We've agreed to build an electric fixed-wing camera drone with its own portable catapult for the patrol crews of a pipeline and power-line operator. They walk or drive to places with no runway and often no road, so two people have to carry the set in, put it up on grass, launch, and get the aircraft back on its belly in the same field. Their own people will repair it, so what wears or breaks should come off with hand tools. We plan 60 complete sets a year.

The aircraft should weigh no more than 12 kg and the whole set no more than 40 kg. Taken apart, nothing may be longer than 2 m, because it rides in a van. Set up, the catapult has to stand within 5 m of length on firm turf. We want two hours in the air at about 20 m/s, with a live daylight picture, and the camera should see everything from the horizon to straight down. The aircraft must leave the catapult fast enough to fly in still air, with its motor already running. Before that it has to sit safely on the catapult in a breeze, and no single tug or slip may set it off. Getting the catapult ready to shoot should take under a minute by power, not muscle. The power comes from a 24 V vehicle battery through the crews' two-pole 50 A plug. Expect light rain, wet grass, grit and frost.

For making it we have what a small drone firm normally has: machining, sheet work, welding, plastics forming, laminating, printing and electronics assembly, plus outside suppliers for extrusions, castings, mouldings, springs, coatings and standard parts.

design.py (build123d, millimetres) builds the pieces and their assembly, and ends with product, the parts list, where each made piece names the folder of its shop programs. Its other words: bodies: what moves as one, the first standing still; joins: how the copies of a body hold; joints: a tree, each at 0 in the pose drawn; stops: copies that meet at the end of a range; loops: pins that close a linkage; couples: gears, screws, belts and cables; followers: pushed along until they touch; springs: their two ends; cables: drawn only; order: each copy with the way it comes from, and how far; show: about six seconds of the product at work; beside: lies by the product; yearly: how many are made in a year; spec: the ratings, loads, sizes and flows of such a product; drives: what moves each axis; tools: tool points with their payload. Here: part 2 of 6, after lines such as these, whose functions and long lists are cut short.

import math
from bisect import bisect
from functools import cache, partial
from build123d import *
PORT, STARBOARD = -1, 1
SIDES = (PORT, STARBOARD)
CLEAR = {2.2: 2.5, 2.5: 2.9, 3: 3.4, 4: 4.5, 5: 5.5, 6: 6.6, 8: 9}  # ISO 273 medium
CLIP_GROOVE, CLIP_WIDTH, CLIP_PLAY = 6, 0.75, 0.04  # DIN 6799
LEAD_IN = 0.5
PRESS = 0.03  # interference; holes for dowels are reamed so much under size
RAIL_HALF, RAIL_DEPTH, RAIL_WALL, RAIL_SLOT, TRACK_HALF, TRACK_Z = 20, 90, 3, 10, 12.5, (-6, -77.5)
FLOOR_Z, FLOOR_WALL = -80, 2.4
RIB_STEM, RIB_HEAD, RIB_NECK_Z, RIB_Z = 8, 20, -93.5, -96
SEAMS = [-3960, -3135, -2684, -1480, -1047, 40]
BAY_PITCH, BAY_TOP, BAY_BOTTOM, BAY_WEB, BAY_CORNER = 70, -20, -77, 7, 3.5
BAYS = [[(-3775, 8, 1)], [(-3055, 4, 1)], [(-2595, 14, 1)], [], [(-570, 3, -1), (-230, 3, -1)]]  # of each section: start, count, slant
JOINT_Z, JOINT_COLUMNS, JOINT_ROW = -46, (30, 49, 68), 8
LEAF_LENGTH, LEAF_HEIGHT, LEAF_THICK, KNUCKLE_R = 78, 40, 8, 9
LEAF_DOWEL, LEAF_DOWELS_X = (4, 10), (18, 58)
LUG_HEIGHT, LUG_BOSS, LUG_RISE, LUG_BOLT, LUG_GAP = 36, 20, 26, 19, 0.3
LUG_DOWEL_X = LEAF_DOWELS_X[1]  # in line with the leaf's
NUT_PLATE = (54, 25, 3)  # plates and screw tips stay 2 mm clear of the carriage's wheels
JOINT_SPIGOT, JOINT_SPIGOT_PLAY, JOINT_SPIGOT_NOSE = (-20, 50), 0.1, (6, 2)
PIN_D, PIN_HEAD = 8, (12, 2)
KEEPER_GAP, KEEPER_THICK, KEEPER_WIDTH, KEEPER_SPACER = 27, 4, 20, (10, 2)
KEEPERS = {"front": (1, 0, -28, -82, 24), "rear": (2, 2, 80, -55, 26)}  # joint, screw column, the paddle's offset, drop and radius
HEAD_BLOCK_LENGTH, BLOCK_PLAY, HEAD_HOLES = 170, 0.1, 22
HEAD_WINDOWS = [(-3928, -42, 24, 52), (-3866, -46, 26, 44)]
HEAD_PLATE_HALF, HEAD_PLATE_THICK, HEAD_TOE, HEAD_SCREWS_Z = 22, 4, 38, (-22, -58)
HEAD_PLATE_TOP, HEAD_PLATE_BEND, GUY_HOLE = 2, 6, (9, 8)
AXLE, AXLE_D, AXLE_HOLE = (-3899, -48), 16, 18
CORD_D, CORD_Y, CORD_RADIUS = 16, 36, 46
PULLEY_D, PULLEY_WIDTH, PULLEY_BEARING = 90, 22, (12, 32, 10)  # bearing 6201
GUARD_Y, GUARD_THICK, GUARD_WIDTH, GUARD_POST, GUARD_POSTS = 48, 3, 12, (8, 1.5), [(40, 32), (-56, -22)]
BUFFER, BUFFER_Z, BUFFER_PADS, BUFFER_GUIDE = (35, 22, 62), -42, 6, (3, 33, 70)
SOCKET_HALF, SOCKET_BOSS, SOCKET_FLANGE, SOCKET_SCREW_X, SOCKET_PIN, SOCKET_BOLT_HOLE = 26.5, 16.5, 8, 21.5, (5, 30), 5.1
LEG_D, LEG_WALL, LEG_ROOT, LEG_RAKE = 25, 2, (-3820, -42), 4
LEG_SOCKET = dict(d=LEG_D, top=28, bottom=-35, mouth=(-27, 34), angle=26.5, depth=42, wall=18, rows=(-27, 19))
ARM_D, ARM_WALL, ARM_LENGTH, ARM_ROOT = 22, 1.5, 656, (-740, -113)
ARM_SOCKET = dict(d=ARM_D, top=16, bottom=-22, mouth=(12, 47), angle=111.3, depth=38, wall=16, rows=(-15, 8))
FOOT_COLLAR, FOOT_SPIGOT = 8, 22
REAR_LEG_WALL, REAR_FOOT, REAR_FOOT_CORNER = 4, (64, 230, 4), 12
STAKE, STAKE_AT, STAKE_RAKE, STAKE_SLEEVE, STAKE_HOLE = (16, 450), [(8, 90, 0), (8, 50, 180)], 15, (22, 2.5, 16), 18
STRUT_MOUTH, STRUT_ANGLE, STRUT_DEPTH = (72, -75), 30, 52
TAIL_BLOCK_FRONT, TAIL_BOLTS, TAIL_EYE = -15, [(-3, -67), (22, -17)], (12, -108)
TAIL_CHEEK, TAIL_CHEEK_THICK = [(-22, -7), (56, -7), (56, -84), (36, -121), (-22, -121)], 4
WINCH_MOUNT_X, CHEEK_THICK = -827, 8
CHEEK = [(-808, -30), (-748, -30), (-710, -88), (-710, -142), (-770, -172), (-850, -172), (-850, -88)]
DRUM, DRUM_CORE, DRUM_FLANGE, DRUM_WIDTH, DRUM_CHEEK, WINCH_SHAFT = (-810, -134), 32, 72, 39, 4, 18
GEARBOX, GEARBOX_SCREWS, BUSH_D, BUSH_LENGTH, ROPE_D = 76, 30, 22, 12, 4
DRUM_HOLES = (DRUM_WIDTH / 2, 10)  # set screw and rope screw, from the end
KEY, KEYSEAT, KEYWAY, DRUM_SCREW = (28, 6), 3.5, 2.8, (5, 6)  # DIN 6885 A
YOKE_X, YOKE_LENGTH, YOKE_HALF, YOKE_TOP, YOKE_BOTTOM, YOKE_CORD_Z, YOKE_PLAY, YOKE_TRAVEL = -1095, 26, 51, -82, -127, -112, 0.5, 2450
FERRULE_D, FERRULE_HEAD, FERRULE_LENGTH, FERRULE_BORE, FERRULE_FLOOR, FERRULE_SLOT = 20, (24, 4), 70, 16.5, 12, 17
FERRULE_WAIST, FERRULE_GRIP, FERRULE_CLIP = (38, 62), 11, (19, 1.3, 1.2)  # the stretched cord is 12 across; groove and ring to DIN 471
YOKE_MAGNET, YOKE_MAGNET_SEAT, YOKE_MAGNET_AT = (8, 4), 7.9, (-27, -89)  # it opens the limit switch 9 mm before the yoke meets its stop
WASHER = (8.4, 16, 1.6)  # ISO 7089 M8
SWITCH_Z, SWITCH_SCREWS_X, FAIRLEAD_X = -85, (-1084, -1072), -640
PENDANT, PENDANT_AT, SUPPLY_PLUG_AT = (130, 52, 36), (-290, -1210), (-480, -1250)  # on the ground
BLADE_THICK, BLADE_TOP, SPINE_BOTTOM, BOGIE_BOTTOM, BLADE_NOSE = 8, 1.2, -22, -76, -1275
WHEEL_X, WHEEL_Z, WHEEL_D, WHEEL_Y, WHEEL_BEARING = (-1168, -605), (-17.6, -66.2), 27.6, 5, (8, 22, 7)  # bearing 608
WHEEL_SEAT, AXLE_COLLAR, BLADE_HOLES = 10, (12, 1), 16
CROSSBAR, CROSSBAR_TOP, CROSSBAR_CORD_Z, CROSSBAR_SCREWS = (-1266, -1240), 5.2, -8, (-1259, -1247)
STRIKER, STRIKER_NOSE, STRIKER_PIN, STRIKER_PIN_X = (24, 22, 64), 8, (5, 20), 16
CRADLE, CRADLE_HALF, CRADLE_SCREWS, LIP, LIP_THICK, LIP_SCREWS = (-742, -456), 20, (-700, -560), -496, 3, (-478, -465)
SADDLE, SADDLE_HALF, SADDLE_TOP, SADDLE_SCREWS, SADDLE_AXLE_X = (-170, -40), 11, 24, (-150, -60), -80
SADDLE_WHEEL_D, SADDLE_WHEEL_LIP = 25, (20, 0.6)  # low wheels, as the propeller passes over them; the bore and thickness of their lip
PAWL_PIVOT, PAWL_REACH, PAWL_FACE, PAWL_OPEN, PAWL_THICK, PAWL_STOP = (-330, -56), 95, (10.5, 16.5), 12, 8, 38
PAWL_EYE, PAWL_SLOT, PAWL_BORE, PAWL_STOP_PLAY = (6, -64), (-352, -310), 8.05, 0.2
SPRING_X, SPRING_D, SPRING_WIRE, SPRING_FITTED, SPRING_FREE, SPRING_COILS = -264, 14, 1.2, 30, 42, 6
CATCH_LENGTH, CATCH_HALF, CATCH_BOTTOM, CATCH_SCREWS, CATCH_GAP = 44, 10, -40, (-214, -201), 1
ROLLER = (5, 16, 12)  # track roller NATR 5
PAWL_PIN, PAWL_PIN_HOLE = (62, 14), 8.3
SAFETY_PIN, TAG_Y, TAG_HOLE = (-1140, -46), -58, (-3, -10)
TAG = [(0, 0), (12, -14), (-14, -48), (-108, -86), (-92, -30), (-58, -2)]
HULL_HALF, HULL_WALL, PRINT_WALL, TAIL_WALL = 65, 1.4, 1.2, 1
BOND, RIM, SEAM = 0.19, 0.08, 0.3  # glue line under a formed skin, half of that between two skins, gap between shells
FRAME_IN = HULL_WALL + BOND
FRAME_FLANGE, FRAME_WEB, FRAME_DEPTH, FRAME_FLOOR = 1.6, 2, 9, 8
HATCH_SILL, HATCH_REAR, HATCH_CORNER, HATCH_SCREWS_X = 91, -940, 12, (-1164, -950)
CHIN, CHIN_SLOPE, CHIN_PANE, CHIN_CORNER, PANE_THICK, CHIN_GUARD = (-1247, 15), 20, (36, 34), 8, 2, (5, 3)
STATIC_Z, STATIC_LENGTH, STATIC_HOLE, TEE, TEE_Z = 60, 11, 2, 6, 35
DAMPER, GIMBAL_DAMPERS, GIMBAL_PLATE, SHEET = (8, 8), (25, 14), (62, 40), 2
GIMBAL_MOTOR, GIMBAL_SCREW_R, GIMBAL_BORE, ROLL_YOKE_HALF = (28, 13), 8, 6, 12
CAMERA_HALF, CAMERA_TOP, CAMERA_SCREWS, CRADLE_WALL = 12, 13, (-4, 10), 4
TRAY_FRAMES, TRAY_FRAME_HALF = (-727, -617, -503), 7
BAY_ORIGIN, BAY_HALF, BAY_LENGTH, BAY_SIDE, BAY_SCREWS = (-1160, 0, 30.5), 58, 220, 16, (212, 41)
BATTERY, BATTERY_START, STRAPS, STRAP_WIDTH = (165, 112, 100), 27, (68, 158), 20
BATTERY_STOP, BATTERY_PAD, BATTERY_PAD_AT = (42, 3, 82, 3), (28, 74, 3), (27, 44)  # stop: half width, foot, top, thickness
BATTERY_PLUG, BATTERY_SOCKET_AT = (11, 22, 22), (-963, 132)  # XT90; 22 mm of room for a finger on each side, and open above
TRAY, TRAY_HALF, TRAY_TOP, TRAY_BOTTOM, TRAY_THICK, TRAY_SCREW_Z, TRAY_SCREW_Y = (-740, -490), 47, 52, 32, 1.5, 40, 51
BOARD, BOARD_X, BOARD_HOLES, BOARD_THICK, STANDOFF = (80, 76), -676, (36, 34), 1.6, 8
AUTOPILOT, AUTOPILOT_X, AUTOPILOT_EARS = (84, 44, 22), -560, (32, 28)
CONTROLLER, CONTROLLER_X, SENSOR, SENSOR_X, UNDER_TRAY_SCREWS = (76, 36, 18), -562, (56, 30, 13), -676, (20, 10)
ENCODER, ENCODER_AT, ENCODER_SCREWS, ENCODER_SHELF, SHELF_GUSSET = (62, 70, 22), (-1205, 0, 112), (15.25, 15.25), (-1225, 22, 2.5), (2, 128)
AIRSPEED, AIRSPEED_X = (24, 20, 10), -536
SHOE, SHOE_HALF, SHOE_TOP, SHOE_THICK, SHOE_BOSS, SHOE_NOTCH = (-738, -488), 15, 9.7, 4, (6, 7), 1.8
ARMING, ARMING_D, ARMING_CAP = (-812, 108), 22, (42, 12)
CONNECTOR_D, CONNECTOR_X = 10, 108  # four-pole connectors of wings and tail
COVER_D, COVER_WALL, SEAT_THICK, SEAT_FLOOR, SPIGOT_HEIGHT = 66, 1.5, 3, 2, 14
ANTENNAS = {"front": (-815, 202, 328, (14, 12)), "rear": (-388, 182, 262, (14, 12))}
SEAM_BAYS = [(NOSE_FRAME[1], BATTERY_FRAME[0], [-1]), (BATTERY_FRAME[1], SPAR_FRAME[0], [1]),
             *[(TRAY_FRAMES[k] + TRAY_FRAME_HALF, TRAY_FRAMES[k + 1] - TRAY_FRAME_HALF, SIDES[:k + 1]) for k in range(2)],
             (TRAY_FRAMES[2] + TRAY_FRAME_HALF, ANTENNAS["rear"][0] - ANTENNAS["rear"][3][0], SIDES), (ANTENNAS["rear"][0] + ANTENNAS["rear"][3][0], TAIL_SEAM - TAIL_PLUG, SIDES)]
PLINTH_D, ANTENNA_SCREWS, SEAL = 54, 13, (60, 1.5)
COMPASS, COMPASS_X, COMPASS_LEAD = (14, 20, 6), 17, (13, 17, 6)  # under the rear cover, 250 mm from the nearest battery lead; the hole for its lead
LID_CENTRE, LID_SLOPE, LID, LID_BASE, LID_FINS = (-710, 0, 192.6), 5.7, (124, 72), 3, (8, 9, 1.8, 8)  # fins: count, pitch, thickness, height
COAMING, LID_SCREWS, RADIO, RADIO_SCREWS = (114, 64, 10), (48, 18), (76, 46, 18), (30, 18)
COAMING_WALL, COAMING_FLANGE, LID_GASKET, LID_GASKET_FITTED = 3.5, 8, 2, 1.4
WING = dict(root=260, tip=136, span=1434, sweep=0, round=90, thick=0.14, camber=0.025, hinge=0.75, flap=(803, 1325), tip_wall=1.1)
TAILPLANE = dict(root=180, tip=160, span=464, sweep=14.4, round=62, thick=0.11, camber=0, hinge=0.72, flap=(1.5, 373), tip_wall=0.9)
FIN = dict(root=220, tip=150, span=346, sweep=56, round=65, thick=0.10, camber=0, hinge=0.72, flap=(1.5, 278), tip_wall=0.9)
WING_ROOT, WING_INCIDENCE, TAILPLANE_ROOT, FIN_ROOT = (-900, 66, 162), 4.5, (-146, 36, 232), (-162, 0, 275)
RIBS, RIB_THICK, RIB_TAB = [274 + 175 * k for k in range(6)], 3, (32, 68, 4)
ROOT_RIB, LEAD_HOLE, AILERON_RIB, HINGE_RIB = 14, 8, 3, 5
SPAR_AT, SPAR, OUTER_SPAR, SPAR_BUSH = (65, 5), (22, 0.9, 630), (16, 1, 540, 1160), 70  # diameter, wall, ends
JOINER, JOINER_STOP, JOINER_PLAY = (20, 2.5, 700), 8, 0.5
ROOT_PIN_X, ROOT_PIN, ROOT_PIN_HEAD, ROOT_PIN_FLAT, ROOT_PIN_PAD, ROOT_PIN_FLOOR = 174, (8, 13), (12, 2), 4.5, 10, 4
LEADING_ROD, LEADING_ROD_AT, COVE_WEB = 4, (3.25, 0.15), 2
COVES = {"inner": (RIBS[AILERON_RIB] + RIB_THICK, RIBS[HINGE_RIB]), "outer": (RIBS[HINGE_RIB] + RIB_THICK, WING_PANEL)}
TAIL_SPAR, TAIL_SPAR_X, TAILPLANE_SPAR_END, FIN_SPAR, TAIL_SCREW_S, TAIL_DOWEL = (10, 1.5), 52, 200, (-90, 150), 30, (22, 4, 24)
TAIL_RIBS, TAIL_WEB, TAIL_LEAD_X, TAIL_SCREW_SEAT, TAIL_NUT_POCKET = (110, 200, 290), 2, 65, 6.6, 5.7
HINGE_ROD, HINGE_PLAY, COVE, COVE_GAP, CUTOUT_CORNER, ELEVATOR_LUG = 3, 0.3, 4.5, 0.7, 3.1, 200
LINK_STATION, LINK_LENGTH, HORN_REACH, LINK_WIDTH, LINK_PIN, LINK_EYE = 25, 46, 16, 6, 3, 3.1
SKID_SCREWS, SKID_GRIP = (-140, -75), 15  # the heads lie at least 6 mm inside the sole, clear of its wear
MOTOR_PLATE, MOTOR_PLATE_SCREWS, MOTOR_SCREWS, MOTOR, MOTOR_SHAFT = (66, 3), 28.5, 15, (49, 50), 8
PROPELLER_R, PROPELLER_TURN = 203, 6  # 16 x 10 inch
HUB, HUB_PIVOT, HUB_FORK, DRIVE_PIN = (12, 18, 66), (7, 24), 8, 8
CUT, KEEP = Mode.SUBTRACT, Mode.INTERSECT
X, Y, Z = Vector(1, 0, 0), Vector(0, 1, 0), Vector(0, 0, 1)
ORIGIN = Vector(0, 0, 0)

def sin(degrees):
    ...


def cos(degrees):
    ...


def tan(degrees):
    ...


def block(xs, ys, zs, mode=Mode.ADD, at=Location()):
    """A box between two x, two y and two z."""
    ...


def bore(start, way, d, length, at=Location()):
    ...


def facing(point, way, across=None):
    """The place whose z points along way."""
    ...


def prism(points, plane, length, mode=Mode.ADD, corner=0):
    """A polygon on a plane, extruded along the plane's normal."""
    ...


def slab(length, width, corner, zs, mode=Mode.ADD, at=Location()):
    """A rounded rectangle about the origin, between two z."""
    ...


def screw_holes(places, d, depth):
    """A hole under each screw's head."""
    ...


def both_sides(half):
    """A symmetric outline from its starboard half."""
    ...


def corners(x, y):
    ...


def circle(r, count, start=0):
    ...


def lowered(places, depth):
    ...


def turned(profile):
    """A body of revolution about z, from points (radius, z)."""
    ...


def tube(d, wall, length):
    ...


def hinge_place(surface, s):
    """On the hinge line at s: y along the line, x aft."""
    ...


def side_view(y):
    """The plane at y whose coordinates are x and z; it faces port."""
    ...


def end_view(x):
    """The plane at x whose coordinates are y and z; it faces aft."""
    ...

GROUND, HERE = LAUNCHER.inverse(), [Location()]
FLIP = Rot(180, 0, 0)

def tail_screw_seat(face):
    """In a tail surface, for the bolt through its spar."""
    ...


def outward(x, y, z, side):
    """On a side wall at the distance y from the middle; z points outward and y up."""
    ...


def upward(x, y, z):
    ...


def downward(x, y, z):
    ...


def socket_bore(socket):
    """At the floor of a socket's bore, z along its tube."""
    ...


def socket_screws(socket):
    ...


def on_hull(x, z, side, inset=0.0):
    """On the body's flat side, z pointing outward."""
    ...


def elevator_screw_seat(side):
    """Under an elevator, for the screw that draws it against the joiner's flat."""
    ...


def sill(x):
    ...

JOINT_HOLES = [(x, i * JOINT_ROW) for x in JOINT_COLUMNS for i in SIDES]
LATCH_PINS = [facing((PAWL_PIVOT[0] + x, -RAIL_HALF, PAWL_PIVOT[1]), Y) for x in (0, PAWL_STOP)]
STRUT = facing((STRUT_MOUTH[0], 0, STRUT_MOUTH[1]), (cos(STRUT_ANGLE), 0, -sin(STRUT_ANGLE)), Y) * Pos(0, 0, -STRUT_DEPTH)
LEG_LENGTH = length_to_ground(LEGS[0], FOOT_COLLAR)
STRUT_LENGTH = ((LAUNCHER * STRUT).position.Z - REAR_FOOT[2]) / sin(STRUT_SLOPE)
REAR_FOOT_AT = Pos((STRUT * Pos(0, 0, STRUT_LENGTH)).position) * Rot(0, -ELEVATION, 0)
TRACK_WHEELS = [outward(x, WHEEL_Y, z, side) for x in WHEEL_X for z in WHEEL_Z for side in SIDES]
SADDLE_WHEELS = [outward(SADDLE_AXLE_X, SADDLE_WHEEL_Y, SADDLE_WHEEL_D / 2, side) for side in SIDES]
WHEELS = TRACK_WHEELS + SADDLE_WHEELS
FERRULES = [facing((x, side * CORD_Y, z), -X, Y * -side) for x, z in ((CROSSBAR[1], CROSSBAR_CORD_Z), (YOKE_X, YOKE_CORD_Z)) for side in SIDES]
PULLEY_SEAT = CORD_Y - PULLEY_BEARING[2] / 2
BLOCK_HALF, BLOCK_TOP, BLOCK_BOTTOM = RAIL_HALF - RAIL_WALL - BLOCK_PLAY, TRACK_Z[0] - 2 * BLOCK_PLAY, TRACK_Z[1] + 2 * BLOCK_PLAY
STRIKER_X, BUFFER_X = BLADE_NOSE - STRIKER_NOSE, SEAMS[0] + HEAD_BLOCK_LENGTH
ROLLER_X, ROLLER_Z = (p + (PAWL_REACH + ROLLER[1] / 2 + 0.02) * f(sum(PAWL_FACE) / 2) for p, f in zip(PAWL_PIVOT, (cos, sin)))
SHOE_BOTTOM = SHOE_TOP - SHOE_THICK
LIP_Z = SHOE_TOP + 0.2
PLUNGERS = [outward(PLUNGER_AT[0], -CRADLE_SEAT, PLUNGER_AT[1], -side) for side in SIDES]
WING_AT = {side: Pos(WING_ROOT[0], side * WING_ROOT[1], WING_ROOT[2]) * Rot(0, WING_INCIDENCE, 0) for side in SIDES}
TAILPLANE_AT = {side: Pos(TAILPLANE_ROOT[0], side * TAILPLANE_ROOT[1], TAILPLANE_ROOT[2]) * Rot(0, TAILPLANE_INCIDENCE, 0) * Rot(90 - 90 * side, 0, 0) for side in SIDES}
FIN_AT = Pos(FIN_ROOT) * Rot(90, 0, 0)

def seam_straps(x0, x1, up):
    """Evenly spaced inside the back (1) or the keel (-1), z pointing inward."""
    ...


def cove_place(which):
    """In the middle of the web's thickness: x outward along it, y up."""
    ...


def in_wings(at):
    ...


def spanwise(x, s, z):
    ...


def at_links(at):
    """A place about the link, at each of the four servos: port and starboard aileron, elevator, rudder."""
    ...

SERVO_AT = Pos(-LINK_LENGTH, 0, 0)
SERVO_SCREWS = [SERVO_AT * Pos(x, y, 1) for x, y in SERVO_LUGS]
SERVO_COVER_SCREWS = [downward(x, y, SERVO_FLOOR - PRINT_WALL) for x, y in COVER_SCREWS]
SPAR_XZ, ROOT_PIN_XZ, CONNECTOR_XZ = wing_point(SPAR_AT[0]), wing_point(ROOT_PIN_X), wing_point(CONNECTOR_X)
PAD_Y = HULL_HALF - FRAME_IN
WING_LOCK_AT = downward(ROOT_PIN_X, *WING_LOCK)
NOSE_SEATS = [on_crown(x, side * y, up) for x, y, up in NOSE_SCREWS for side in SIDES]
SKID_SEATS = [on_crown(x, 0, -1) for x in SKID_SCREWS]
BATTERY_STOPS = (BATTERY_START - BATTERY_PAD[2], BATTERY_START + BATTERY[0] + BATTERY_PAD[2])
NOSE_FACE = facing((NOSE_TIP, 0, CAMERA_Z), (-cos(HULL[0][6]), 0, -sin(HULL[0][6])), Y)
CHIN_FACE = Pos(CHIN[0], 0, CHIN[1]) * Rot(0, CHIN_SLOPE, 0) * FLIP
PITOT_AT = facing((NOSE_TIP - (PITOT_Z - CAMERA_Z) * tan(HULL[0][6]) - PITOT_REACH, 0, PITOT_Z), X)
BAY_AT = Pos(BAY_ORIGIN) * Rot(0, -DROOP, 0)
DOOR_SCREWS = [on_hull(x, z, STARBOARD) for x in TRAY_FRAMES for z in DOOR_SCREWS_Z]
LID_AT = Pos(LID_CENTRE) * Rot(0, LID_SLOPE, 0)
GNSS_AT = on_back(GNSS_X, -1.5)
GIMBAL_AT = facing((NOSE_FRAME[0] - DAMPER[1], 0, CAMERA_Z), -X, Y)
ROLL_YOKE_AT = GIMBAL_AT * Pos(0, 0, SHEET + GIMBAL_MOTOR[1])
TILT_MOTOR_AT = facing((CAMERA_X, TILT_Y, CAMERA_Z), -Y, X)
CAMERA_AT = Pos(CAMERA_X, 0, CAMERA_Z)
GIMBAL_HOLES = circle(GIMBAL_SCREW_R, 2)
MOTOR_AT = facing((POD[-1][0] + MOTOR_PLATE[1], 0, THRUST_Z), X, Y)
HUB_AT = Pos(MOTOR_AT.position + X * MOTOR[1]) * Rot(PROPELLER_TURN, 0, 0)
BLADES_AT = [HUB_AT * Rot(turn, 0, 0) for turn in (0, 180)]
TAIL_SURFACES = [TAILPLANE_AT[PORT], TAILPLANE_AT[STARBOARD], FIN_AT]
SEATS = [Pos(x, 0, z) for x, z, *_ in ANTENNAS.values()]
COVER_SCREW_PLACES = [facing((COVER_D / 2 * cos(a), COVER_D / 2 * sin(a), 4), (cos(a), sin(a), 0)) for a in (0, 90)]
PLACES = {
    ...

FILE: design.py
    "Tail nut": [outward(x, RAIL_HALF + TAIL_CHEEK_THICK, z, STARBOARD) for x, z in TAIL_BOLTS],
    "Port cheek": [outward(0, RAIL_HALF, 0, PORT)], "Starboard cheek": [outward(0, -RAIL_HALF - CHEEK_THICK, 0, PORT)],
    **dict.fromkeys(("Winch motor", "Winch shaft"), [outward(DRUM[0], RAIL_HALF + CHEEK_THICK, DRUM[1], STARBOARD)]),
    "Winch screw": [outward(DRUM[0] + x, RAIL_HALF + 2 * CHEEK_THICK, DRUM[1] + z, STARBOARD) for x, z in corners(GEARBOX_SCREWS, GEARBOX_SCREWS)],
    "Winch bush": [outward(DRUM[0], RAIL_HALF + CHEEK_THICK, DRUM[1], PORT)],
    "Drum": [outward(DRUM[0], -DRUM_WIDTH / 2, DRUM[1], STARBOARD)], "Drum key": [upward(DRUM[0] - WINCH_SHAFT / 2 + KEYSEAT, 0, DRUM[1]) * facing(ORIGIN, -X, Y)],
    "Drum screw": [facing((DRUM[0] + WINCH_SHAFT / 2 + DRUM_SCREW[1], 0, DRUM[1]), X)], "Rope screw": [facing((DRUM[0] + DRUM_CORE / 2, DRUM_HOLES[1] - DRUM_WIDTH / 2, DRUM[1]), X)],
    "Cord ferrule": FERRULES, "Ferrule clip": lowered(FERRULES, -YOKE_LENGTH - CLIP_PLAY), "Yoke magnet": [facing((YOKE_X, *YOKE_MAGNET_AT), X)],
    "Rope eye": [facing((YOKE_X, 0, YOKE_CORD_Z), X, Y)], "Rope eye washer": [facing((YOKE_X - YOKE_LENGTH, 0, YOKE_CORD_Z), -X)],
    "Rope eye nut": [facing((YOKE_X - YOKE_LENGTH - WASHER[2], 0, YOKE_CORD_Z), -X)],
    "Yoke stop": [downward(x, 0, RIB_Z) for x in (YOKE_X + 4.25, YOKE_X - YOKE_LENGTH - YOKE_TRAVEL - 4.25)],
    "Limit switch": [outward(sum(SWITCH_SCREWS_X) / 2, RAIL_HALF, SWITCH_Z, PORT)], "Switch screw": [outward(x, RAIL_HALF + 8, SWITCH_Z, PORT) for x in SWITCH_SCREWS_X],
    "Fairlead": [downward(FAIRLEAD_X, 0, RIB_Z) * Rot(0, 0, 90)],
    "Pawl": [outward(PAWL_PIVOT[0], -PAWL_THICK / 2, PAWL_PIVOT[1], PORT)],
    "Pawl spacer": [outward(PAWL_PIVOT[0], PAWL_THICK / 2 + 0.1, PAWL_PIVOT[1], side) for side in SIDES],
    "Pawl spring": [upward(SPRING_X, 0, FLOOR_Z)], "Spring post": [downward(SPRING_X, 0, RIB_Z)],
    "Safety pin": [outward(SAFETY_PIN[0], RAIL_HALF, SAFETY_PIN[1], PORT), outward(PAWL_PIVOT[0] + PAWL_PIN[0], RAIL_HALF, PAWL_PIVOT[1] + PAWL_PIN[1], STARBOARD)],
    "Tag": [outward(SAFETY_PIN[0], -TAG_Y, SAFETY_PIN[1] - 46, PORT)],
    "Pendant": [GROUND * Pos(*PENDANT_AT) * Rot(0, 0, 90)], "Supply plug": [GROUND * Pos(*SUPPLY_PLUG_AT) * Rot(0, 0, 90)],
    "Carriage blade": [outward(0, -BLADE_THICK / 2, 0, PORT)],
    "Wheel axle": [facing((x, 0, z), Y) for x in WHEEL_X for z in WHEEL_Z], "Saddle axle": [facing((SADDLE_AXLE_X, 0, SADDLE_WHEEL_D / 2), Y)],
    "Wheel": TRACK_WHEELS, "Saddle wheel": SADDLE_WHEELS,
    **dict.fromkeys(("Wheel outer ring", "Wheel inner ring"), WHEELS), "Wheel clip": lowered(WHEELS, -WHEEL_BEARING[2] - 0.08),
    "Axle washer": [outward(x, WHEEL_Y - AXLE_COLLAR[1], z, PORT) for x in WHEEL_X for z in WHEEL_Z] + [outward(SADDLE_AXLE_X, SADDLE_HALF, SADDLE_WHEEL_D / 2, PORT)],
    "Crossbar screw": [upward(x, 0, CROSSBAR_TOP) for x in CROSSBAR_SCREWS], "Cradle screw": [upward(x, 0, SHOE_BOTTOM) for x in CRADLE_SCREWS],
    **dict.fromkeys(("Plunger", "Plunger ball"), PLUNGERS),
    "Lip": [upward(0, 0, LIP_Z)], "Lip screw": [upward(x, 0, LIP_Z + LIP_THICK) for x in LIP_SCREWS],
    "Saddle screw": [upward(x, 0, BLADE_TOP + 10) for x in SADDLE_SCREWS], "Catch screw": [upward(x, 0, BLADE_TOP) for x in CATCH_SCREWS],
    "Striker": [Pos(STRIKER_X, 0, BUFFER_Z)], "Striker pin": [facing((STRIKER_X + STRIKER_PIN_X, -STRIKER_PIN[1] / 2, BUFFER_Z), Y)],
    **dict.fromkeys(("Roller", "Roller race"), [facing((ROLLER_X, -ROLLER[2] / 2, ROLLER_Z), Y)]), "Roller pin": [facing((ROLLER_X, -CATCH_HALF, ROLLER_Z), Y)],

    "Bezel": [NOSE_FACE], "Window": lowered([NOSE_FACE], PANE_THICK), "Chin window": lowered([CHIN_FACE], PANE_THICK), "Pitot tube": [PITOT_AT],
    "Nose screw": NOSE_SEATS, "Nose insert": lowered(NOSE_SEATS, FRAME_IN + 0.1),
    "Gimbal insert": lowered([GIMBAL_AT * Pos(*p) for p in corners(*GIMBAL_DAMPERS)], DAMPER[1]),
    "Damper": lowered([GIMBAL_AT * Pos(*p) for p in corners(*GIMBAL_DAMPERS)], DAMPER[1]) + [upward(AUTOPILOT_X + x, y, TRAY_TOP) for x, y in corners(*AUTOPILOT_EARS)],
    "Damper screw": [GIMBAL_AT * Pos(*p, SHEET) for p in corners(*GIMBAL_DAMPERS)] + [upward(AUTOPILOT_X + x, y, TRAY_TOP + DAMPER[1] + SHEET) for x, y in corners(*AUTOPILOT_EARS)],
    "Gimbal plate": [GIMBAL_AT], "Cable bush": [GIMBAL_AT * Rot(180, 0, 0), ROLL_YOKE_AT * Pos(0, 0, SHEET)],
    **dict.fromkeys(("Gimbal stator", "Gimbal rotor"), [GIMBAL_AT * Pos(0, 0, SHEET), TILT_MOTOR_AT]),
    "Gimbal screw": [at * Pos(*p) for at in (GIMBAL_AT * FLIP, ROLL_YOKE_AT * Pos(0, 0, SHEET), TILT_MOTOR_AT * Pos(0, 0, -SHEET) * FLIP, TILT_MOTOR_AT * Pos(0, 0, GIMBAL_MOTOR[1] + 1.8)) for p in GIMBAL_HOLES]
    + [CAMERA_AT * Pos(x, 0, CAMERA_TOP + SHEET) for x in CAMERA_SCREWS],
    "Roll yoke": [ROLL_YOKE_AT], "Camera cradle": [CAMERA_AT], "Camera": [CAMERA_AT],
    "Airspeed sensor": [upward(AIRSPEED_X, 0, TRAY_TOP + DAMPER[1] + AUTOPILOT[2])],
    "Static port": [on_hull(ANTENNAS["rear"][0], STATIC_Z, side) * FLIP for side in SIDES], "Static tee": [Pos(ANTENNAS["rear"][0] - (FRAME_WEB + TEE) / 2, 0, TEE_Z)],
    "Battery pad": [BAY_AT * facing((x, side * BATTERY_PAD_AT[0], BATTERY_PAD_AT[1]), X * -way, Y) for x, way in zip(BATTERY_STOPS, SIDES) for side in SIDES],
    "Battery tray": [BAY_AT], "Battery": [BAY_AT * Pos(BATTERY_START, 0, TRAY_THICK)], "Battery strap": [BAY_AT * Pos(x, 0, 0) for x in STRAPS],
    "Bay screw": [BAY_AT * Pos(BAY_SCREWS[0], side * BAY_SCREWS[1], TRAY_THICK) for side in SIDES],
    "Bay insert": [BAY_AT * Pos(BAY_SCREWS[0], side * BAY_SCREWS[1], 0) for side in SIDES],
    **dict.fromkeys(("Battery socket", "Battery plug"), [upward(BATTERY_SOCKET_AT[0], 0, BATTERY_SOCKET_AT[1])]),
    "Door screw": DOOR_SCREWS, "Door insert": lowered(DOOR_SCREWS, FRAME_IN + 0.1),
    "Hatch screw": [on_hull(x, sill(x) + 9, side) for x in HATCH_SCREWS_X for side in SIDES],
    "Hatch insert": [on_hull(x, sill(x) + 9, side) * Pos(0, 0, -FRAME_IN - 0.1) for x in HATCH_SCREWS_X for side in SIDES],
    "Satellite receiver": [GNSS_AT],
    "Compass": [SEATS[1] * Pos(COMPASS_X, 0, SEAT_FLOOR)],
    "Video encoder": [Pos(ENCODER_AT)], "Encoder screw": [Pos(ENCODER_AT) * Pos(*p, ENCODER_SHELF[2]) for p in corners(*ENCODER_SCREWS)],
    "Carry-through tube": [spanwise(SPAR_XZ[0], -HULL_HALF, SPAR_XZ[1])], "Joiner": [spanwise(SPAR_XZ[0], -JOINER[2] / 2, SPAR_XZ[1])],
    "Wing socket": [outward(CONNECTOR_XZ[0], HULL_HALF, CONNECTOR_XZ[1], side) for side in SIDES],
    **dict.fromkeys(("Arming socket", "Arming plug"), [outward(ARMING[0], HULL_HALF, ARMING[1], PORT)]),
    "Antenna seal": lowered(SEATS, -10), "Front antenna": lowered(SEATS[:1], -SPIGOT_HEIGHT), "Rear antenna": lowered(SEATS[1:], -SPIGOT_HEIGHT),
    "Antenna screw": [at * Pos(0, side * ANTENNA_SCREWS, SPIGOT_HEIGHT + SHEET) for at in SEATS for side in SIDES],
    "Front antenna cover": SEATS[:1], "Rear antenna cover": SEATS[1:], "Antenna cover screw": [at * screw for at in SEATS for screw in COVER_SCREW_PLACES],
    "Heat sink": [LID_AT], "Lid gasket": lowered([LID_AT], LID_GASKET_FITTED), "Radio": [LID_AT], "Lid insert": [LID_AT * Pos(*p) for p in corners(*LID_SCREWS)],
    "Lid screw": [LID_AT * Pos(*p, LID_BASE) for p in corners(*LID_SCREWS) + corners(*RADIO_SCREWS)],
    "Tray screw": [outward(x, TRAY_SCREW_Y, TRAY_SCREW_Z, side) for x in TRAY_FRAMES for side in SIDES],
    "Tray nut": [outward(x, -TRAY_HALF + TRAY_THICK, TRAY_SCREW_Z, -side) for x in TRAY_FRAMES for side in SIDES]
    + [downward(AUTOPILOT_X + x, y, TRAY_TOP - TRAY_THICK) for x, y in corners(*AUTOPILOT_EARS)],
    "Stand-off": [upward(BOARD_X + x, y, TRAY_TOP - TRAY_THICK) for x, y in corners(*BOARD_HOLES)],
    "Power board": [upward(BOARD_X, 0, TRAY_TOP - TRAY_THICK + STANDOFF)],
    "Board screw": [upward(BOARD_X + x, y, TRAY_TOP - TRAY_THICK + STANDOFF + BOARD_THICK) for x, y in corners(*BOARD_HOLES)],
    "Autopilot": [upward(AUTOPILOT_X, 0, TRAY_TOP + DAMPER[1])],
    "Motor controller": [downward(CONTROLLER_X, 0, TRAY_TOP - TRAY_THICK)], "Current sensor": [downward(SENSOR_X, 0, TRAY_TOP - TRAY_THICK)],
    "Unit screw": [upward(x0 + x, y, TRAY_TOP) for x0 in (CONTROLLER_X, SENSOR_X) for x, y in corners(*UNDER_TRAY_SCREWS)],
    "Shoe": [upward(0, 0, SHOE_BOTTOM)], "Shoe screw": [downward(x, 0, SHOE_BOTTOM) for x in TRAY_FRAMES], "Shoe insert": [downward(x, 0, SHOE_TOP) for x in TRAY_FRAMES],

    **{f"{name} {piece}": [WING_AT[side]] for name, side in (("Port", PORT), ("Starboard", STARBOARD))
       for piece in ("upper skin", "lower skin", "root rib", "wing tip", "inner aileron", "outer aileron", "servo bay", "servo cover")},
    **{f"Rib {k + 1}": [WING_AT[side] * side_view(side * (s + RIB_THICK / 2) + RIB_THICK / 2).location for side in SIDES] for k, s in enumerate(RIBS)},
    "Spar": in_wings(spanwise(SPAR_AT[0], 0, SPAR_AT[1])), "Outer spar": in_wings(spanwise(SPAR_AT[0], OUTER_SPAR[2], SPAR_AT[1])),
    "Spar bush": in_wings(spanwise(SPAR_AT[0], SPAR[2] - SPAR_BUSH, SPAR_AT[1])),
    "Joiner stop": in_wings(spanwise(SPAR_AT[0], JOINER[2] / 2 - WING_ROOT[1] + JOINER_PLAY, SPAR_AT[1])),
    "Leading rod": in_wings(spanwise(LEADING_ROD_AT[0], ROOT_RIB, LEADING_ROD_AT[1])),
    **{f"{which.capitalize()} cove web": [at * (FLIP if side == PORT else Location()) for at, side in zip(in_wings(cove_place(which)), SIDES)] for which in COVES},
    "Seam strap": [at for bay in SEAM_BAYS for up in bay[2] for at in seam_straps(*bay[:2], up)],
    **dict.fromkeys(("Wing lock insert", "Wing lock screw"), in_wings(WING_LOCK_AT)),
    "Root pin": [outward(ROOT_PIN_XZ[0], PAD_Y - ROOT_PIN_PAD, ROOT_PIN_XZ[1], side) * Rot(0, 0, side * WING_INCIDENCE) for side in SIDES],
    "Wing plug": in_wings(facing((CONNECTOR_X, 0, SPAR_AT[1]), -Y)),
    "Aileron rod": in_wings(hinge_place(WING, RIBS[AILERON_RIB] - 2) * spanwise(0, 0, 0)),
    "Servo": at_links(SERVO_AT * facing(ORIGIN, Y, X)), "Servo output": at_links(SERVO_AT * spanwise(0, 0, 0)), "Servo screw": [at for group in zip(*map(at_links, SERVO_SCREWS)) for at in group],
    "Servo cover screw": [at for group in zip(*map(at_links, SERVO_COVER_SCREWS)) for at in group],
    "Servo arm": at_links(SERVO_AT * facing((0, -1, 0), Y, -Z)), "Arm centre screw": at_links(SERVO_AT * facing((0, -1, 0), -Y)),
    "Horn": [at * side_view(1).location for at in at_links(Location())],
    "Link": at_links(facing((-LINK_LENGTH / 2, -1.2, -HORN_REACH), -Y, X)),
    "Link pin": [at for group in zip(*(at_links(facing((x, -3.4, -HORN_REACH), -Y)) for x in (-LINK_LENGTH, 0))) for at in group],

    "Tailplane spar": [TAILPLANE_AT[STARBOARD] * spanwise(TAIL_SPAR_X, -2 * TAILPLANE_ROOT[1] - TAILPLANE_SPAR_END, 0)],
    "Fin spar": [FIN_AT * spanwise(TAIL_SPAR_X, FIN_SPAR[0], 0)],
    "Port tailplane": TAIL_SURFACES[:1], "Starboard tailplane": TAIL_SURFACES[1:2], "Tailplane tip": TAIL_SURFACES[:2],
    "Port elevator": TAIL_SURFACES[:1], "Starboard elevator": TAIL_SURFACES[1:2], "Elevator servo cover": TAIL_SURFACES[1:2],
    "Fin": [FIN_AT], "Rudder": [FIN_AT], "Rudder servo cover": [FIN_AT],
    "Tail dowel": [at * spanwise(TAIL_DOWEL[0], -TAIL_DOWEL[2] / 2, 0) for at in TAIL_SURFACES],
    "Skid screw": lowered(SKID_SEATS, -SKID_GRIP), "Skid insert": lowered(SKID_SEATS, 0.2),

    "Tail plug": [at * facing((TAIL_LEAD_X, 0, 0), -Y) for at in TAIL_SURFACES[1:]], "Tail socket": [at * spanwise(TAIL_LEAD_X, -SEAM, 0) for at in TAIL_SURFACES[1:]],
    "Elevator screw": [TAILPLANE_AT[side] * elevator_screw_seat(side) for side in SIDES],
    **{name: [at * tail_screw_seat(side * way) for at, side in zip(TAIL_SURFACES, (1, -1, -1))] for name, way in (("Tail screw", 1), ("Tail screw nut", -1))},
    "Elevator joiner": [TAILPLANE_AT[STARBOARD] * hinge_place(TAILPLANE, -TAILPLANE_ROOT[1]) * spanwise(0, 0, 0)],
    "Elevator rod": [at * hinge_place(TAILPLANE, ELEVATOR_LUG - 14) * spanwise(0, 0, 0) for at in TAIL_SURFACES[:2]],
    "Rudder rod": [FIN_AT * hinge_place(FIN, -8) * spanwise(0, 0, 0)],
    "Motor plate": lowered([MOTOR_AT], MOTOR_PLATE[1]), "Motor stator": [MOTOR_AT], "Motor rotor": [MOTOR_AT * Rot(0, 0, PROPELLER_TURN)],
    "Motor screw": [MOTOR_AT * Pos(*p, -MOTOR_PLATE[1]) * FLIP for p in circle(MOTOR_SCREWS, 4)],
    "Motor plate screw": [MOTOR_AT * Pos(*p) for p in circle(MOTOR_PLATE_SCREWS, 4, 45)],
    "Motor insert": [MOTOR_AT * Pos(*p, -MOTOR_PLATE[1]) for p in circle(MOTOR_PLATE_SCREWS, 4, 45)],
    "Propeller hub": [HUB_AT], "Propeller blade": BLADES_AT, "Spinner": [HUB_AT * facing((HUB[0], 0, 0), X)],
    "Blade screw": [at * facing((HUB_PIVOT[0], -HUB[1] / 2, HUB_PIVOT[1]), -Y) for at in BLADES_AT],
    "Blade nut": [at * facing((HUB_PIVOT[0], HUB[1] / 2, HUB_PIVOT[1]), Y) for at in BLADES_AT],
}


def places(name):
    """Of a piece's copies; a piece that isn't listed is drawn where it lies."""
    return PLACES.get(name, HERE)


def spots(name):
    """The x and z of a piece's copies, each once."""
    return sorted({(round(at.position.X, 2), round(at.position.Z, 2)) for at in places(name)})


# ---------------------------------------------------------------- launcher

def rail_outline():
    return both_sides([(RAIL_HALF - 1, 0), (RAIL_HALF, -1), (RAIL_HALF, 1 - RAIL_DEPTH), (RAIL_HALF - 1, -RAIL_DEPTH),
                       (RIB_STEM / 2, -RAIL_DEPTH), (RIB_STEM / 2, RIB_NECK_Z), (RIB_HEAD / 2, RIB_NECK_Z), (RIB_HEAD / 2, RIB_Z)])


def rail_hollows():
    """The carriage's way, and the cell in the floor."""
    inside, (upper, lower) = RAIL_HALF - RAIL_WALL, TRACK_Z
    return [both_sides([(TRACK_HALF, FLOOR_Z), (TRACK_HALF, lower), (inside, lower), (inside, upper), (TRACK_HALF, upper), (TRACK_HALF, -RAIL_WALL)]),
            both_sides([(inside, FLOOR_WALL - RAIL_DEPTH), (inside, FLOOR_Z - FLOOR_WALL)])]


def bay_windows(start, slant):
    """The two triangles of a lattice bay."""
    width, height = BAY_PITCH - BAY_WEB, BAY_TOP - BAY_BOTTOM
    inset = BAY_WEB / 2 * math.hypot(width, height) / width
    corner = [(width / 2, -height / 2), (width / 2, height / 2 - inset), (-width / 2 + inset * width / height, -height / 2)]
    return [[(start + BAY_PITCH / 2 + turn * slant * x, (BAY_TOP + BAY_BOTTOM) / 2 + turn * z) for x, z in corner] for turn in SIDES]


def rail_wall_holes():
    """Diameter, x and z of the holes through both walls."""
    joints = sorted({(round(at.position.X), round(at.position.Z)) for at in places("Joint screw")})
    groups = [(CLEAR[5], joints + spots("Leg screw")), (CLEAR[4], spots("Guard screw")), (AXLE_D + 0.5, [AXLE]), (CLEAR[6], TAIL_BOLTS),
              (PIN_D - PRESS, [(at.position.X, PAWL_PIVOT[1]) for at in LATCH_PINS]), (PIN_D + 0.5, spots("Safety pin")), (LEAF_DOWEL[0], spots("Leaf dowel")),
              (3, spots("Switch screw"))]
    return [(d, x, z) for d, points in groups for x, z in points]


def rail_floor_holes():
    """Thread and x of the holes in the T-rib."""
    return [(d, x) for d, name in ((5, "Yoke stop"), (6, "Fairlead"), (6, "Spring post")) for x, _ in spots(name)]


def make_rail(section):
    front, rear = SEAMS[section:section + 2]
    with BuildPart() as rail:
        prism(rail_outline(), end_view(front), rear - front)
        for hollow in rail_hollows():
            prism(hollow, end_view(front), rear - front, CUT)
        block((front, rear), (-RAIL_SLOT / 2, RAIL_SLOT / 2), (-RAIL_WALL, 0), CUT)
        with BuildSketch(Plane.XZ) as cutouts:
            for start, count, slant in BAYS[section]:
                for k in range(count):
                    for window in bay_windows(start + k * BAY_PITCH, slant):
                        face = Face(Wire.make_polygon(window))
                        add(face.fillet_2d(BAY_CORNER, face.vertices()))
            for d, x, z in rail_wall_holes():
                if front < x < rear:
                    with Locations((x, z)):
                        Circle(d / 2)
        extrude(cutouts.sketch, amount=RAIL_HALF + 1, both=True, mode=CUT)
        for d, x in rail_floor_holes():
            if front < x < rear:
                bore((x, 0, RIB_Z), Z, d, FLOOR_Z - RIB_Z)
        if front < PAWL_SLOT[0] < rear:
            slab(PAWL_SLOT[1] - PAWL_SLOT[0], PAWL_THICK + 2, 3.5, (RIB_Z, FLOOR_Z), CUT, Pos(sum(PAWL_SLOT) / 2, 0, 0))
    return rail.part


def make_hinge_leaf():
    with BuildPart() as leaf:
        with BuildSketch(Plane.XZ.offset(-0.05)) as knuckle:
            Rectangle(LEAF_LENGTH, LEAF_THICK, align=(Align.MIN, Align.MIN))
            with Locations((0, KNUCKLE_R)):
                Circle(KNUCKLE_R)
            fillet(knuckle.vertices().sort_by_distance((KNUCKLE_R, LEAF_THICK, 0))[0], 5.5)
        extrude(amount=0.05 - LEAF_HEIGHT / 2)
        block((KNUCKLE_R + 1, LEAF_LENGTH), (-LEAF_HEIGHT / 2, 1), (0, LEAF_THICK))
        bore((0, 0, KNUCKLE_R), Y, PIN_D, LEAF_HEIGHT)
        screw_holes([Pos(*p, LEAF_THICK) for p in JOINT_HOLES], CLEAR[5], LEAF_THICK)
        screw_holes([Pos(x, 0, LEAF_THICK) for x in LEAF_DOWELS_X], LEAF_DOWEL[0] - PRESS, LEAF_THICK)
    return leaf.part


def make_draw_lug():
    with BuildPart() as lug:
        with BuildSketch(Plane.XZ) as plan:
            Polygon((LUG_GAP / 2, 0), (LEAF_LENGTH, 0), (LEAF_LENGTH, LEAF_THICK), (LUG_BOSS, LEAF_THICK), (LUG_BOSS, LUG_RISE), (LUG_GAP / 2, LUG_RISE), align=None)
            fillet(plan.vertices().sort_by_distance((LUG_BOSS, LEAF_THICK, 0))[0], 5.1)
        extrude(amount=LUG_HEIGHT / 2, both=True)
        bore((0, 0, LUG_BOLT), X, CLEAR[6], LUG_BOSS)
        screw_holes([Pos(*p, LEAF_THICK) for p in JOINT_HOLES], CLEAR[5], LEAF_THICK)
        screw_holes([Pos(LUG_DOWEL_X, 0, LEAF_THICK)], LEAF_DOWEL[0] - PRESS, LEAF_THICK)
    return lug.part


def make_joint_spigot():
    (front, rear), (length, taper), half = JOINT_SPIGOT, JOINT_SPIGOT_NOSE, RAIL_HALF - RAIL_WALL - JOINT_SPIGOT_PLAY
    side = [(front, half - taper), (front + length, half), (rear - length, half), (rear, half - taper)]
    with BuildPart() as spigot:
        prism(side + [(x, -y) for x, y in reversed(side)], Plane.XY, RAIL_DEPTH + FLOOR_Z - 2 * (FLOOR_WALL + JOINT_SPIGOT_PLAY))
    return spigot.part


def make_nut_plate():
    """Bonded to the inside of the rail, so that it stays when its screws are out."""
    with BuildPart() as plate:
        slab(*NUT_PLATE[:2], 3, (-RAIL_WALL - NUT_PLATE[2], -RAIL_WALL), at=Pos(JOINT_COLUMNS[1], 0, 0))
        screw_holes([Pos(*p, -RAIL_WALL) for p in JOINT_HOLES], 5, NUT_PLATE[2])
    return plate.part


def make_clevis_pin():
    r, head, groove = PIN_D / 2 - 0.02, PIN_HEAD[0] / 2, -LEAF_HEIGHT - CLIP_PLAY
    end = groove - CLIP_WIDTH - 2
    return turned([(0, PIN_HEAD[1]), (head - LEAD_IN, PIN_HEAD[1]), (head, PIN_HEAD[1] - LEAD_IN), (head, 0), (r, 0), (r, groove), (CLIP_GROOVE / 2, groove),
                   (CLIP_GROOVE / 2, groove - CLIP_WIDTH), (r, groove - CLIP_WIDTH), (r, end + LEAD_IN), (r - LEAD_IN, end), (0, end)])


def make_keeper_spacer():
    return tube(*KEEPER_SPACER, KEEPER_GAP)


def make_cord_keeper(which):
    _, _, offset, drop, radius = KEEPERS[which]
    with BuildPart() as keeper:
        with BuildSketch():
            SlotCenterToCenter(2 * JOINT_ROW, KEEPER_WIDTH, rotation=90)
            SlotCenterPoint((offset / 2, (drop - JOINT_ROW) / 2), (offset, drop), KEEPER_WIDTH)
            with Locations((offset, drop)):
                Circle(radius)
            with Locations(*[(0, side * JOINT_ROW) for side in SIDES]):
                Circle(CLEAR[5] / 2, mode=CUT)
        extrude(amount=KEEPER_THICK)
    return keeper.part


def make_head_block():
    with BuildPart() as head:
        block((SEAMS[0], SEAMS[0] + HEAD_BLOCK_LENGTH), (-BLOCK_HALF, BLOCK_HALF), (BLOCK_BOTTOM, BLOCK_TOP))
        with BuildSketch(Plane.XZ):
            for x, z, length, height in HEAD_WINDOWS:
                with Locations((x, z)):
                    RectangleRounded(length, height, 7)
            for d, points in ((AXLE_D, [AXLE]), (5, spots("Leg screw")), (4, spots("Guard screw"))):
                with Locations(*points):
                    Circle(d / 2)
        extrude(amount=RAIL_HALF, both=True, mode=CUT)
        screw_holes(lowered(places("Head plate screw"), HEAD_PLATE_THICK), 6, HEAD_HOLES)
        screw_holes(places("Buffer"), 8, HEAD_HOLES)
    return head.part


def make_buffer_guide():
    with BuildPart() as guide:
        slab(*BUFFER_GUIDE[1:], 3, (0, BUFFER_GUIDE[0]))
    return guide.part


def make_head_plate():
    """The rail's end, with a toe for a guy line."""
    t, x = HEAD_PLATE_THICK, SEAMS[0]
    with BuildPart() as plate:
        with BuildSketch(Plane.XZ) as side:
            Polygon((x, HEAD_PLATE_TOP), (x - t, HEAD_PLATE_TOP), (x - t, t - RAIL_DEPTH), (x - HEAD_TOE, t - RAIL_DEPTH), (x - HEAD_TOE, -RAIL_DEPTH), (x, -RAIL_DEPTH), align=None)
            fillet(side.vertices().sort_by_distance((x - t, t - RAIL_DEPTH, 0))[0], HEAD_PLATE_BEND)
            fillet(side.vertices().sort_by_distance((x, -RAIL_DEPTH, 0))[0], HEAD_PLATE_BEND + t)
        extrude(amount=HEAD_PLATE_HALF, both=True)
        screw_holes(places("Head plate screw"), CLEAR[6], t)
        bore((x - HEAD_TOE + GUY_HOLE[0], 0, -RAIL_DEPTH), Z, GUY_HOLE[1], t)
    return plate.part


def make_head_axle():
    r, seat, end = AXLE_D / 2 - 0.02, PULLEY_BEARING[0] / 2, GUARD_Y - 0.1
    half = [(r, PULLEY_SEAT - LEAD_IN), (r - LEAD_IN, PULLEY_SEAT), (seat, PULLEY_SEAT), (seat, end - LEAD_IN), (seat - LEAD_IN, end), (3, end), (3, end - AXLE_HOLE), (0, end - AXLE_HOLE)]
    return turned(half + [(x, -z) for x, z in reversed(half)])


def make_pulley():
    r, width = PULLEY_D / 2, PULLEY_BEARING[2]
    near, far, seat = (width - PULLEY_WIDTH) / 2, (width + PULLEY_WIDTH) / 2, PULLEY_BEARING[1] / 2 - 0.01
    with BuildPart() as pulley:
        with BuildSketch(Plane.XZ):
            Polygon((seat - 2, near), (r - LEAD_IN, near), (r, near + LEAD_IN), (r, far - LEAD_IN), (r - LEAD_IN, far), (seat + LEAD_IN, far), (seat, far - LEAD_IN), (seat, 0), (seat - 2, 0), align=None)
            with Locations((CORD_RADIUS + 0.5, width / 2)):
                Circle(CORD_D / 2 + 0.5, mode=CUT)
        revolve(axis=Axis.Z)
    return pulley.part


def make_pulley_spacer():
    inner, length = PULLEY_BEARING[0] / 2 + 0.1, GUARD_Y - PULLEY_SEAT - PULLEY_BEARING[2]
    return turned([(inner, 0), (AXLE_D / 2, 0), (AXLE_D / 2, length), (inner, length)])


def make_cord_guard():
    with BuildPart() as guard:
        with BuildSketch():
            for x, z in GUARD_POSTS:
                SlotCenterPoint((x / 2, z / 2), (x, z), GUARD_WIDTH)
            Circle(10)
            Circle(CLEAR[6] / 2, mode=CUT)
            with Locations(*GUARD_POSTS):
                Circle(CLEAR[4] / 2, mode=CUT)
        extrude(amount=GUARD_THICK)
    return guard.part


def make_guard_post():
    return tube(*GUARD_POST, GUARD_Y - RAIL_HALF)


def make_socket(socket):
    """Tapped right through for the cross bolt, which comes out to pack the launcher."""
    mouth = Vector(*socket["mouth"])
    along, across = Vector(-cos(socket["angle"]), sin(socket["angle"])), Vector(sin(socket["angle"]), cos(socket["angle"]))
    upper, lower = mouth + across * socket["wall"], mouth - across * socket["wall"]
    ends = [p + along * ((y - p.X) / along.X) if abs(y - p.X) > 1 else p for p, y in ((upper, socket["top"]), (lower, socket["bottom"]))]
    outline = [(ends[0].X, 0), ends[0], upper, lower, *([ends[1]] if ends[1] is not lower else []), (ends[1].X, 0)]
    with BuildPart() as body:
        prism(outline, end_view(-SOCKET_HALF), 2 * SOCKET_HALF)
        for side in SIDES:
            block((side * SOCKET_BOSS, side * SOCKET_HALF), (-60, 60), (SOCKET_FLANGE, 60), CUT)
        bore(ORIGIN, Z, socket["d"] + 0.2, socket["depth"] + 1, socket_bore(socket))
        bore((-SOCKET_HALF, 0, socket["depth"] / 2), X, SOCKET_PIN[0], 2 * SOCKET_HALF, socket_bore(socket))
        screw_holes(socket_screws(socket), CLEAR[5], SOCKET_FLANGE)
    return body.part


def make_strut(d, wall, length, depth):
    """A leg or a wing arm, drilled for the bolt or pin in its socket."""
    with BuildPart() as strut:
        add(tube(d, wall, length))
        bore((-d, 0, depth / 2), X, SOCKET_BOLT_HOLE, 2 * d)
    return strut.part


make_leg_socket, make_arm_socket = partial(make_socket, LEG_SOCKET), partial(make_socket, ARM_SOCKET)
make_leg = partial(make_strut, LEG_D, LEG_WALL, LEG_LENGTH, LEG_SOCKET["depth"])
make_wing_arm = partial(make_strut, ARM_D, ARM_WALL, ARM_LENGTH, ARM_SOCKET["depth"])


def make_rear_leg():
    """Mitred to stand on the foot. The recoil bends it with 160 N m at the tail block, 130 MPa."""
    with BuildPart() as leg:
        add(make_strut(LEG_D, REAR_LEG_WALL, STRUT_LENGTH + LEG_D, STRUT_DEPTH))
        split(bisect_by=Plane(STRUT.inverse() * REAR_FOOT_AT))
    return leg.part


def make_foot():
    r, spigot, collar = LEG_D / 2, LEG_D / 2 - LEG_WALL - 0.1, FOOT_COLLAR
    with BuildPart() as foot:
        with BuildSketch(Plane.XZ):
            with BuildLine():
                Polyline((0, collar + r), (0, -FOOT_SPIGOT), (spigot - 1, -FOOT_SPIGOT), (spigot, 1 - FOOT_SPIGOT), (spigot, 0), (r, 0), (r, collar))
                CenterArc((0, collar), r, 0, 90)
            make_face()
        revolve(axis=Axis.Z)
    return foot.part


def make_rear_foot():
    """Its top is at z = 0; the middle hole vents the leg for welding, and drains it."""
    length, width, thick = REAR_FOOT
    with BuildPart() as foot:
        slab(length, width, REAR_FOOT_CORNER, (-thick, 0))
        screw_holes([Rot(0, 0, turn) * Pos(x + thick / 2 * tan(STAKE_RAKE), side * y, 0) for x, y, turn in STAKE_AT for side in SIDES], STAKE_HOLE, thick)
        screw_holes(HERE, CLEAR[6], thick)
    return foot.part


def make_stake_sleeve():
    """Mitred to give the stake its rake."""
    d, wall, height = STAKE_SLEEVE
    with BuildPart() as sleeve:
        add(Pos(0, 0, -d) * tube(d, wall, height + d))
        split(bisect_by=Plane(Rot(0, STAKE_RAKE, 0)))
    return sleeve.part


def make_tail_block():
    mouth, across = Vector(*STRUT_MOUTH), Vector(sin(STRUT_ANGLE), cos(STRUT_ANGLE)) * 17
    with BuildPart() as tail:
        prism([(TAIL_BLOCK_FRONT, BLOCK_TOP), (TAIL_BLOCK_FRONT, BLOCK_BOTTOM), (SEAMS[-1] + 1, BLOCK_BOTTOM), mouth - across, mouth + across, (SEAMS[-1] + 14, BLOCK_TOP)], side_view(BLOCK_HALF), 2 * BLOCK_HALF)
        bore(ORIGIN, Z, LEG_D + 0.2, STRUT_DEPTH + 1, STRUT)
        bore((-RAIL_HALF, 0, STRUT_DEPTH / 2), X, SOCKET_PIN[0] - PRESS, 2 * RAIL_HALF, STRUT)
        screw_holes(places("Tail bolt"), CLEAR[6], 3 * RAIL_HALF)
    return tail.part


def make_tail_cheek():
    """Its eye takes a carrying strap"""
    with BuildPart() as cheek:
        prism(TAIL_CHEEK, Plane.XY, TAIL_CHEEK_THICK, corner=5)
        for d, points in ((CLEAR[6], TAIL_BOLTS), (12, [TAIL_EYE])):
            screw_holes([Pos(*p, TAIL_CHEEK_THICK) for p in points], d, TAIL_CHEEK_THICK)
    return cheek.part


def make_cheek(side):
    """The winch's side plate; the starboard one carries the gear motor, the port one the shaft's bush."""
    mount = [(WINCH_MOUNT_X + x, JOINT_Z + z) for x, z in JOINT_HOLES]
    with BuildPart() as cheek:
        prism(CHEEK, Plane.XY, CHEEK_THICK, corner=6)
        for d, points in ((CLEAR[5], mount), (BUSH_D, [DRUM]), (5, spots("Arm screw") + (spots("Winch screw") if side == STARBOARD else []))):
            screw_holes([Pos(*p, CHEEK_THICK) for p in points], d, CHEEK_THICK)
    return cheek.part


def make_drum():
    """Keyed to the shaft and held by a set screw. A second screw takes the rope's ring terminal, and three turns always stay on."""
    core, flange, shaft, far = DRUM_CORE / 2, DRUM_FLANGE / 2, WINCH_SHAFT / 2, DRUM_WIDTH - DRUM_CHEEK
    with BuildPart() as drum:
        add(turned([(shaft, 0), (flange, 0), (flange, DRUM_CHEEK), (core, DRUM_CHEEK), (core, far), (flange, far), (flange, DRUM_WIDTH), (shaft, DRUM_WIDTH)]))
        block((0, shaft + KEYWAY), (-KEY[1] / 2, KEY[1] / 2), (0, DRUM_WIDTH), CUT)
        for z in DRUM_HOLES:
            bore((0, 0, z), -X, DRUM_SCREW[0], core + 1)
    return drum.part


def make_cord_yoke():
    """Slides on the T-rib and joins the cords' lower ends to the winch rope. Pulling the carriage back draws it forward as the winch pays out."""
    wall, floor, neck, head = RAIL_HALF + 1, -RAIL_DEPTH - YOKE_PLAY, RIB_STEM / 2 + YOKE_PLAY, RIB_HEAD / 2 + YOKE_PLAY
    half = [(YOKE_HALF - 8, YOKE_BOTTOM), (YOKE_HALF, YOKE_BOTTOM + 4), (YOKE_HALF, YOKE_CORD_Z + 12), (wall + 12, YOKE_TOP), (wall, YOKE_TOP), (wall, floor),
            (neck, floor), (neck, RIB_NECK_Z + YOKE_PLAY), (head + 1, RIB_NECK_Z + YOKE_PLAY), (head + 1, RIB_Z - YOKE_PLAY)]
    with BuildPart() as yoke:
        prism(both_sides(half), end_view(YOKE_X - YOKE_LENGTH), YOKE_LENGTH)
        screw_holes(lowered(places("Cord ferrule")[2:], -YOKE_LENGTH), FERRULE_D, YOKE_LENGTH)
        for at in FERRULES[2:]:
            block((-FERRULE_D, 0), (-FERRULE_SLOT / 2, FERRULE_SLOT / 2), (0, YOKE_LENGTH), CUT, at)
        screw_holes(places("Rope eye"), CLEAR[8], YOKE_LENGTH)
        screw_holes(places("Yoke magnet"), YOKE_MAGNET_SEAT, YOKE_MAGNET[1])
        screw_holes(places("Yoke magnet"), YOKE_MAGNET_SEAT - 0.2, YOKE_MAGNET[1] + 1)
    return yoke.part


def make_cord_ferrule(swaged=True):
    """Swaged on to the stretched cord, whose slack end swells behind the waist. The finished cord hooks in through the slots of crossbar and yoke."""
    r, head, inner, (start, end) = FERRULE_D / 2 - 0.05, FERRULE_HEAD[0] / 2, FERRULE_BORE / 2, FERRULE_WAIST
    groove, width, _ = FERRULE_CLIP
    grip = FERRULE_GRIP / 2 if swaged else inner
    waist, cone = math.sqrt(grip ** 2 + r ** 2 - inner ** 2), FERRULE_LENGTH - end - 2
    outside = [(r, start - cone), (waist, start), (waist, end), (r, end + cone)] * swaged
    inside = [(inner, end + cone), (grip, end), (grip, start), (inner, start - cone)] * swaged
    return turned([(0, -FERRULE_HEAD[1]), (head, -FERRULE_HEAD[1]), (head, 0), (r, 0), (r, YOKE_LENGTH), (groove / 2, YOKE_LENGTH), (groove / 2, YOKE_LENGTH + width), (r, YOKE_LENGTH + width),
                   *outside, (r, FERRULE_LENGTH - LEAD_IN), (r - LEAD_IN, FERRULE_LENGTH), (inner, FERRULE_LENGTH), *inside, (inner, FERRULE_FLOOR), (0, FERRULE_FLOOR)])


def make_pawl():
    """Shut, its end props the roller, square to the pivot; the lanyard draws its tail forward."""
    face = [(PAWL_REACH * cos(a), PAWL_REACH * sin(a)) for a in (PAWL_FACE[0], sum(PAWL_FACE) / 2, PAWL_FACE[1])]
    spring, seat, (eye_x, eye_z) = SPRING_X - PAWL_PIVOT[0], FLOOR_Z + SPRING_FITTED - PAWL_PIVOT[1], PAWL_EYE
    play = math.degrees(PAWL_STOP_PLAY / PAWL_STOP)
    with BuildPart() as pawl:
        with BuildSketch() as outline:
            with BuildLine():
                ThreePointArc(*face)
                Polyline(face[2], (PAWL_REACH - 14, face[2][1] - 3), (PAWL_STOP - 6, 20), (-5, 12), (-12, 5), (-12, -6), (eye_x - 10, eye_z - 4), (eye_x - 5, eye_z - 10), (eye_x + 5, eye_z - 10),
                         (eye_x + 10, eye_z - 4), (eye_x + 6, -12), (PAWL_STOP + 8, -11), (spring - 14, seat), (spring - 3, seat), (spring - 3, seat - 4), (spring + 3, seat - 4),
                         (spring + 3, seat), (spring + 10, seat), face[0])
            make_face()
            fillet(outline.vertices().sort_by_distance((eye_x + 6, -12, 0))[0], 5)
            Circle(PAWL_BORE / 2, mode=CUT)
            SlotArc(Edge.make_circle(PAWL_STOP, start_angle=play, end_angle=PAWL_OPEN - play), PIN_D + 2 * PAWL_STOP_PLAY, mode=CUT)
            with Locations(PAWL_EYE):
                Circle(3, mode=CUT)
            with Locations(PAWL_PIN):
                Circle(PAWL_PIN_HOLE / 2, mode=CUT)
        extrude(amount=PAWL_THICK)
    return pawl.part


def make_pawl_spacer():
    inner, length = PIN_D / 2 + 0.1, RAIL_HALF - RAIL_WALL - PAWL_THICK / 2 - 0.2
    return turned([(inner, 0), (7, 0), (7, length), (inner, length)])


def make_pawl_spring():
    return tube(SPRING_D, SPRING_WIRE, SPRING_FITTED)


def make_tag():
    with BuildPart() as tag:
        prism(TAG, Plane.XY, 1, corner=3)
        bore((*TAG_HOLE, 0), Z, 5, 1)
    return tag.part
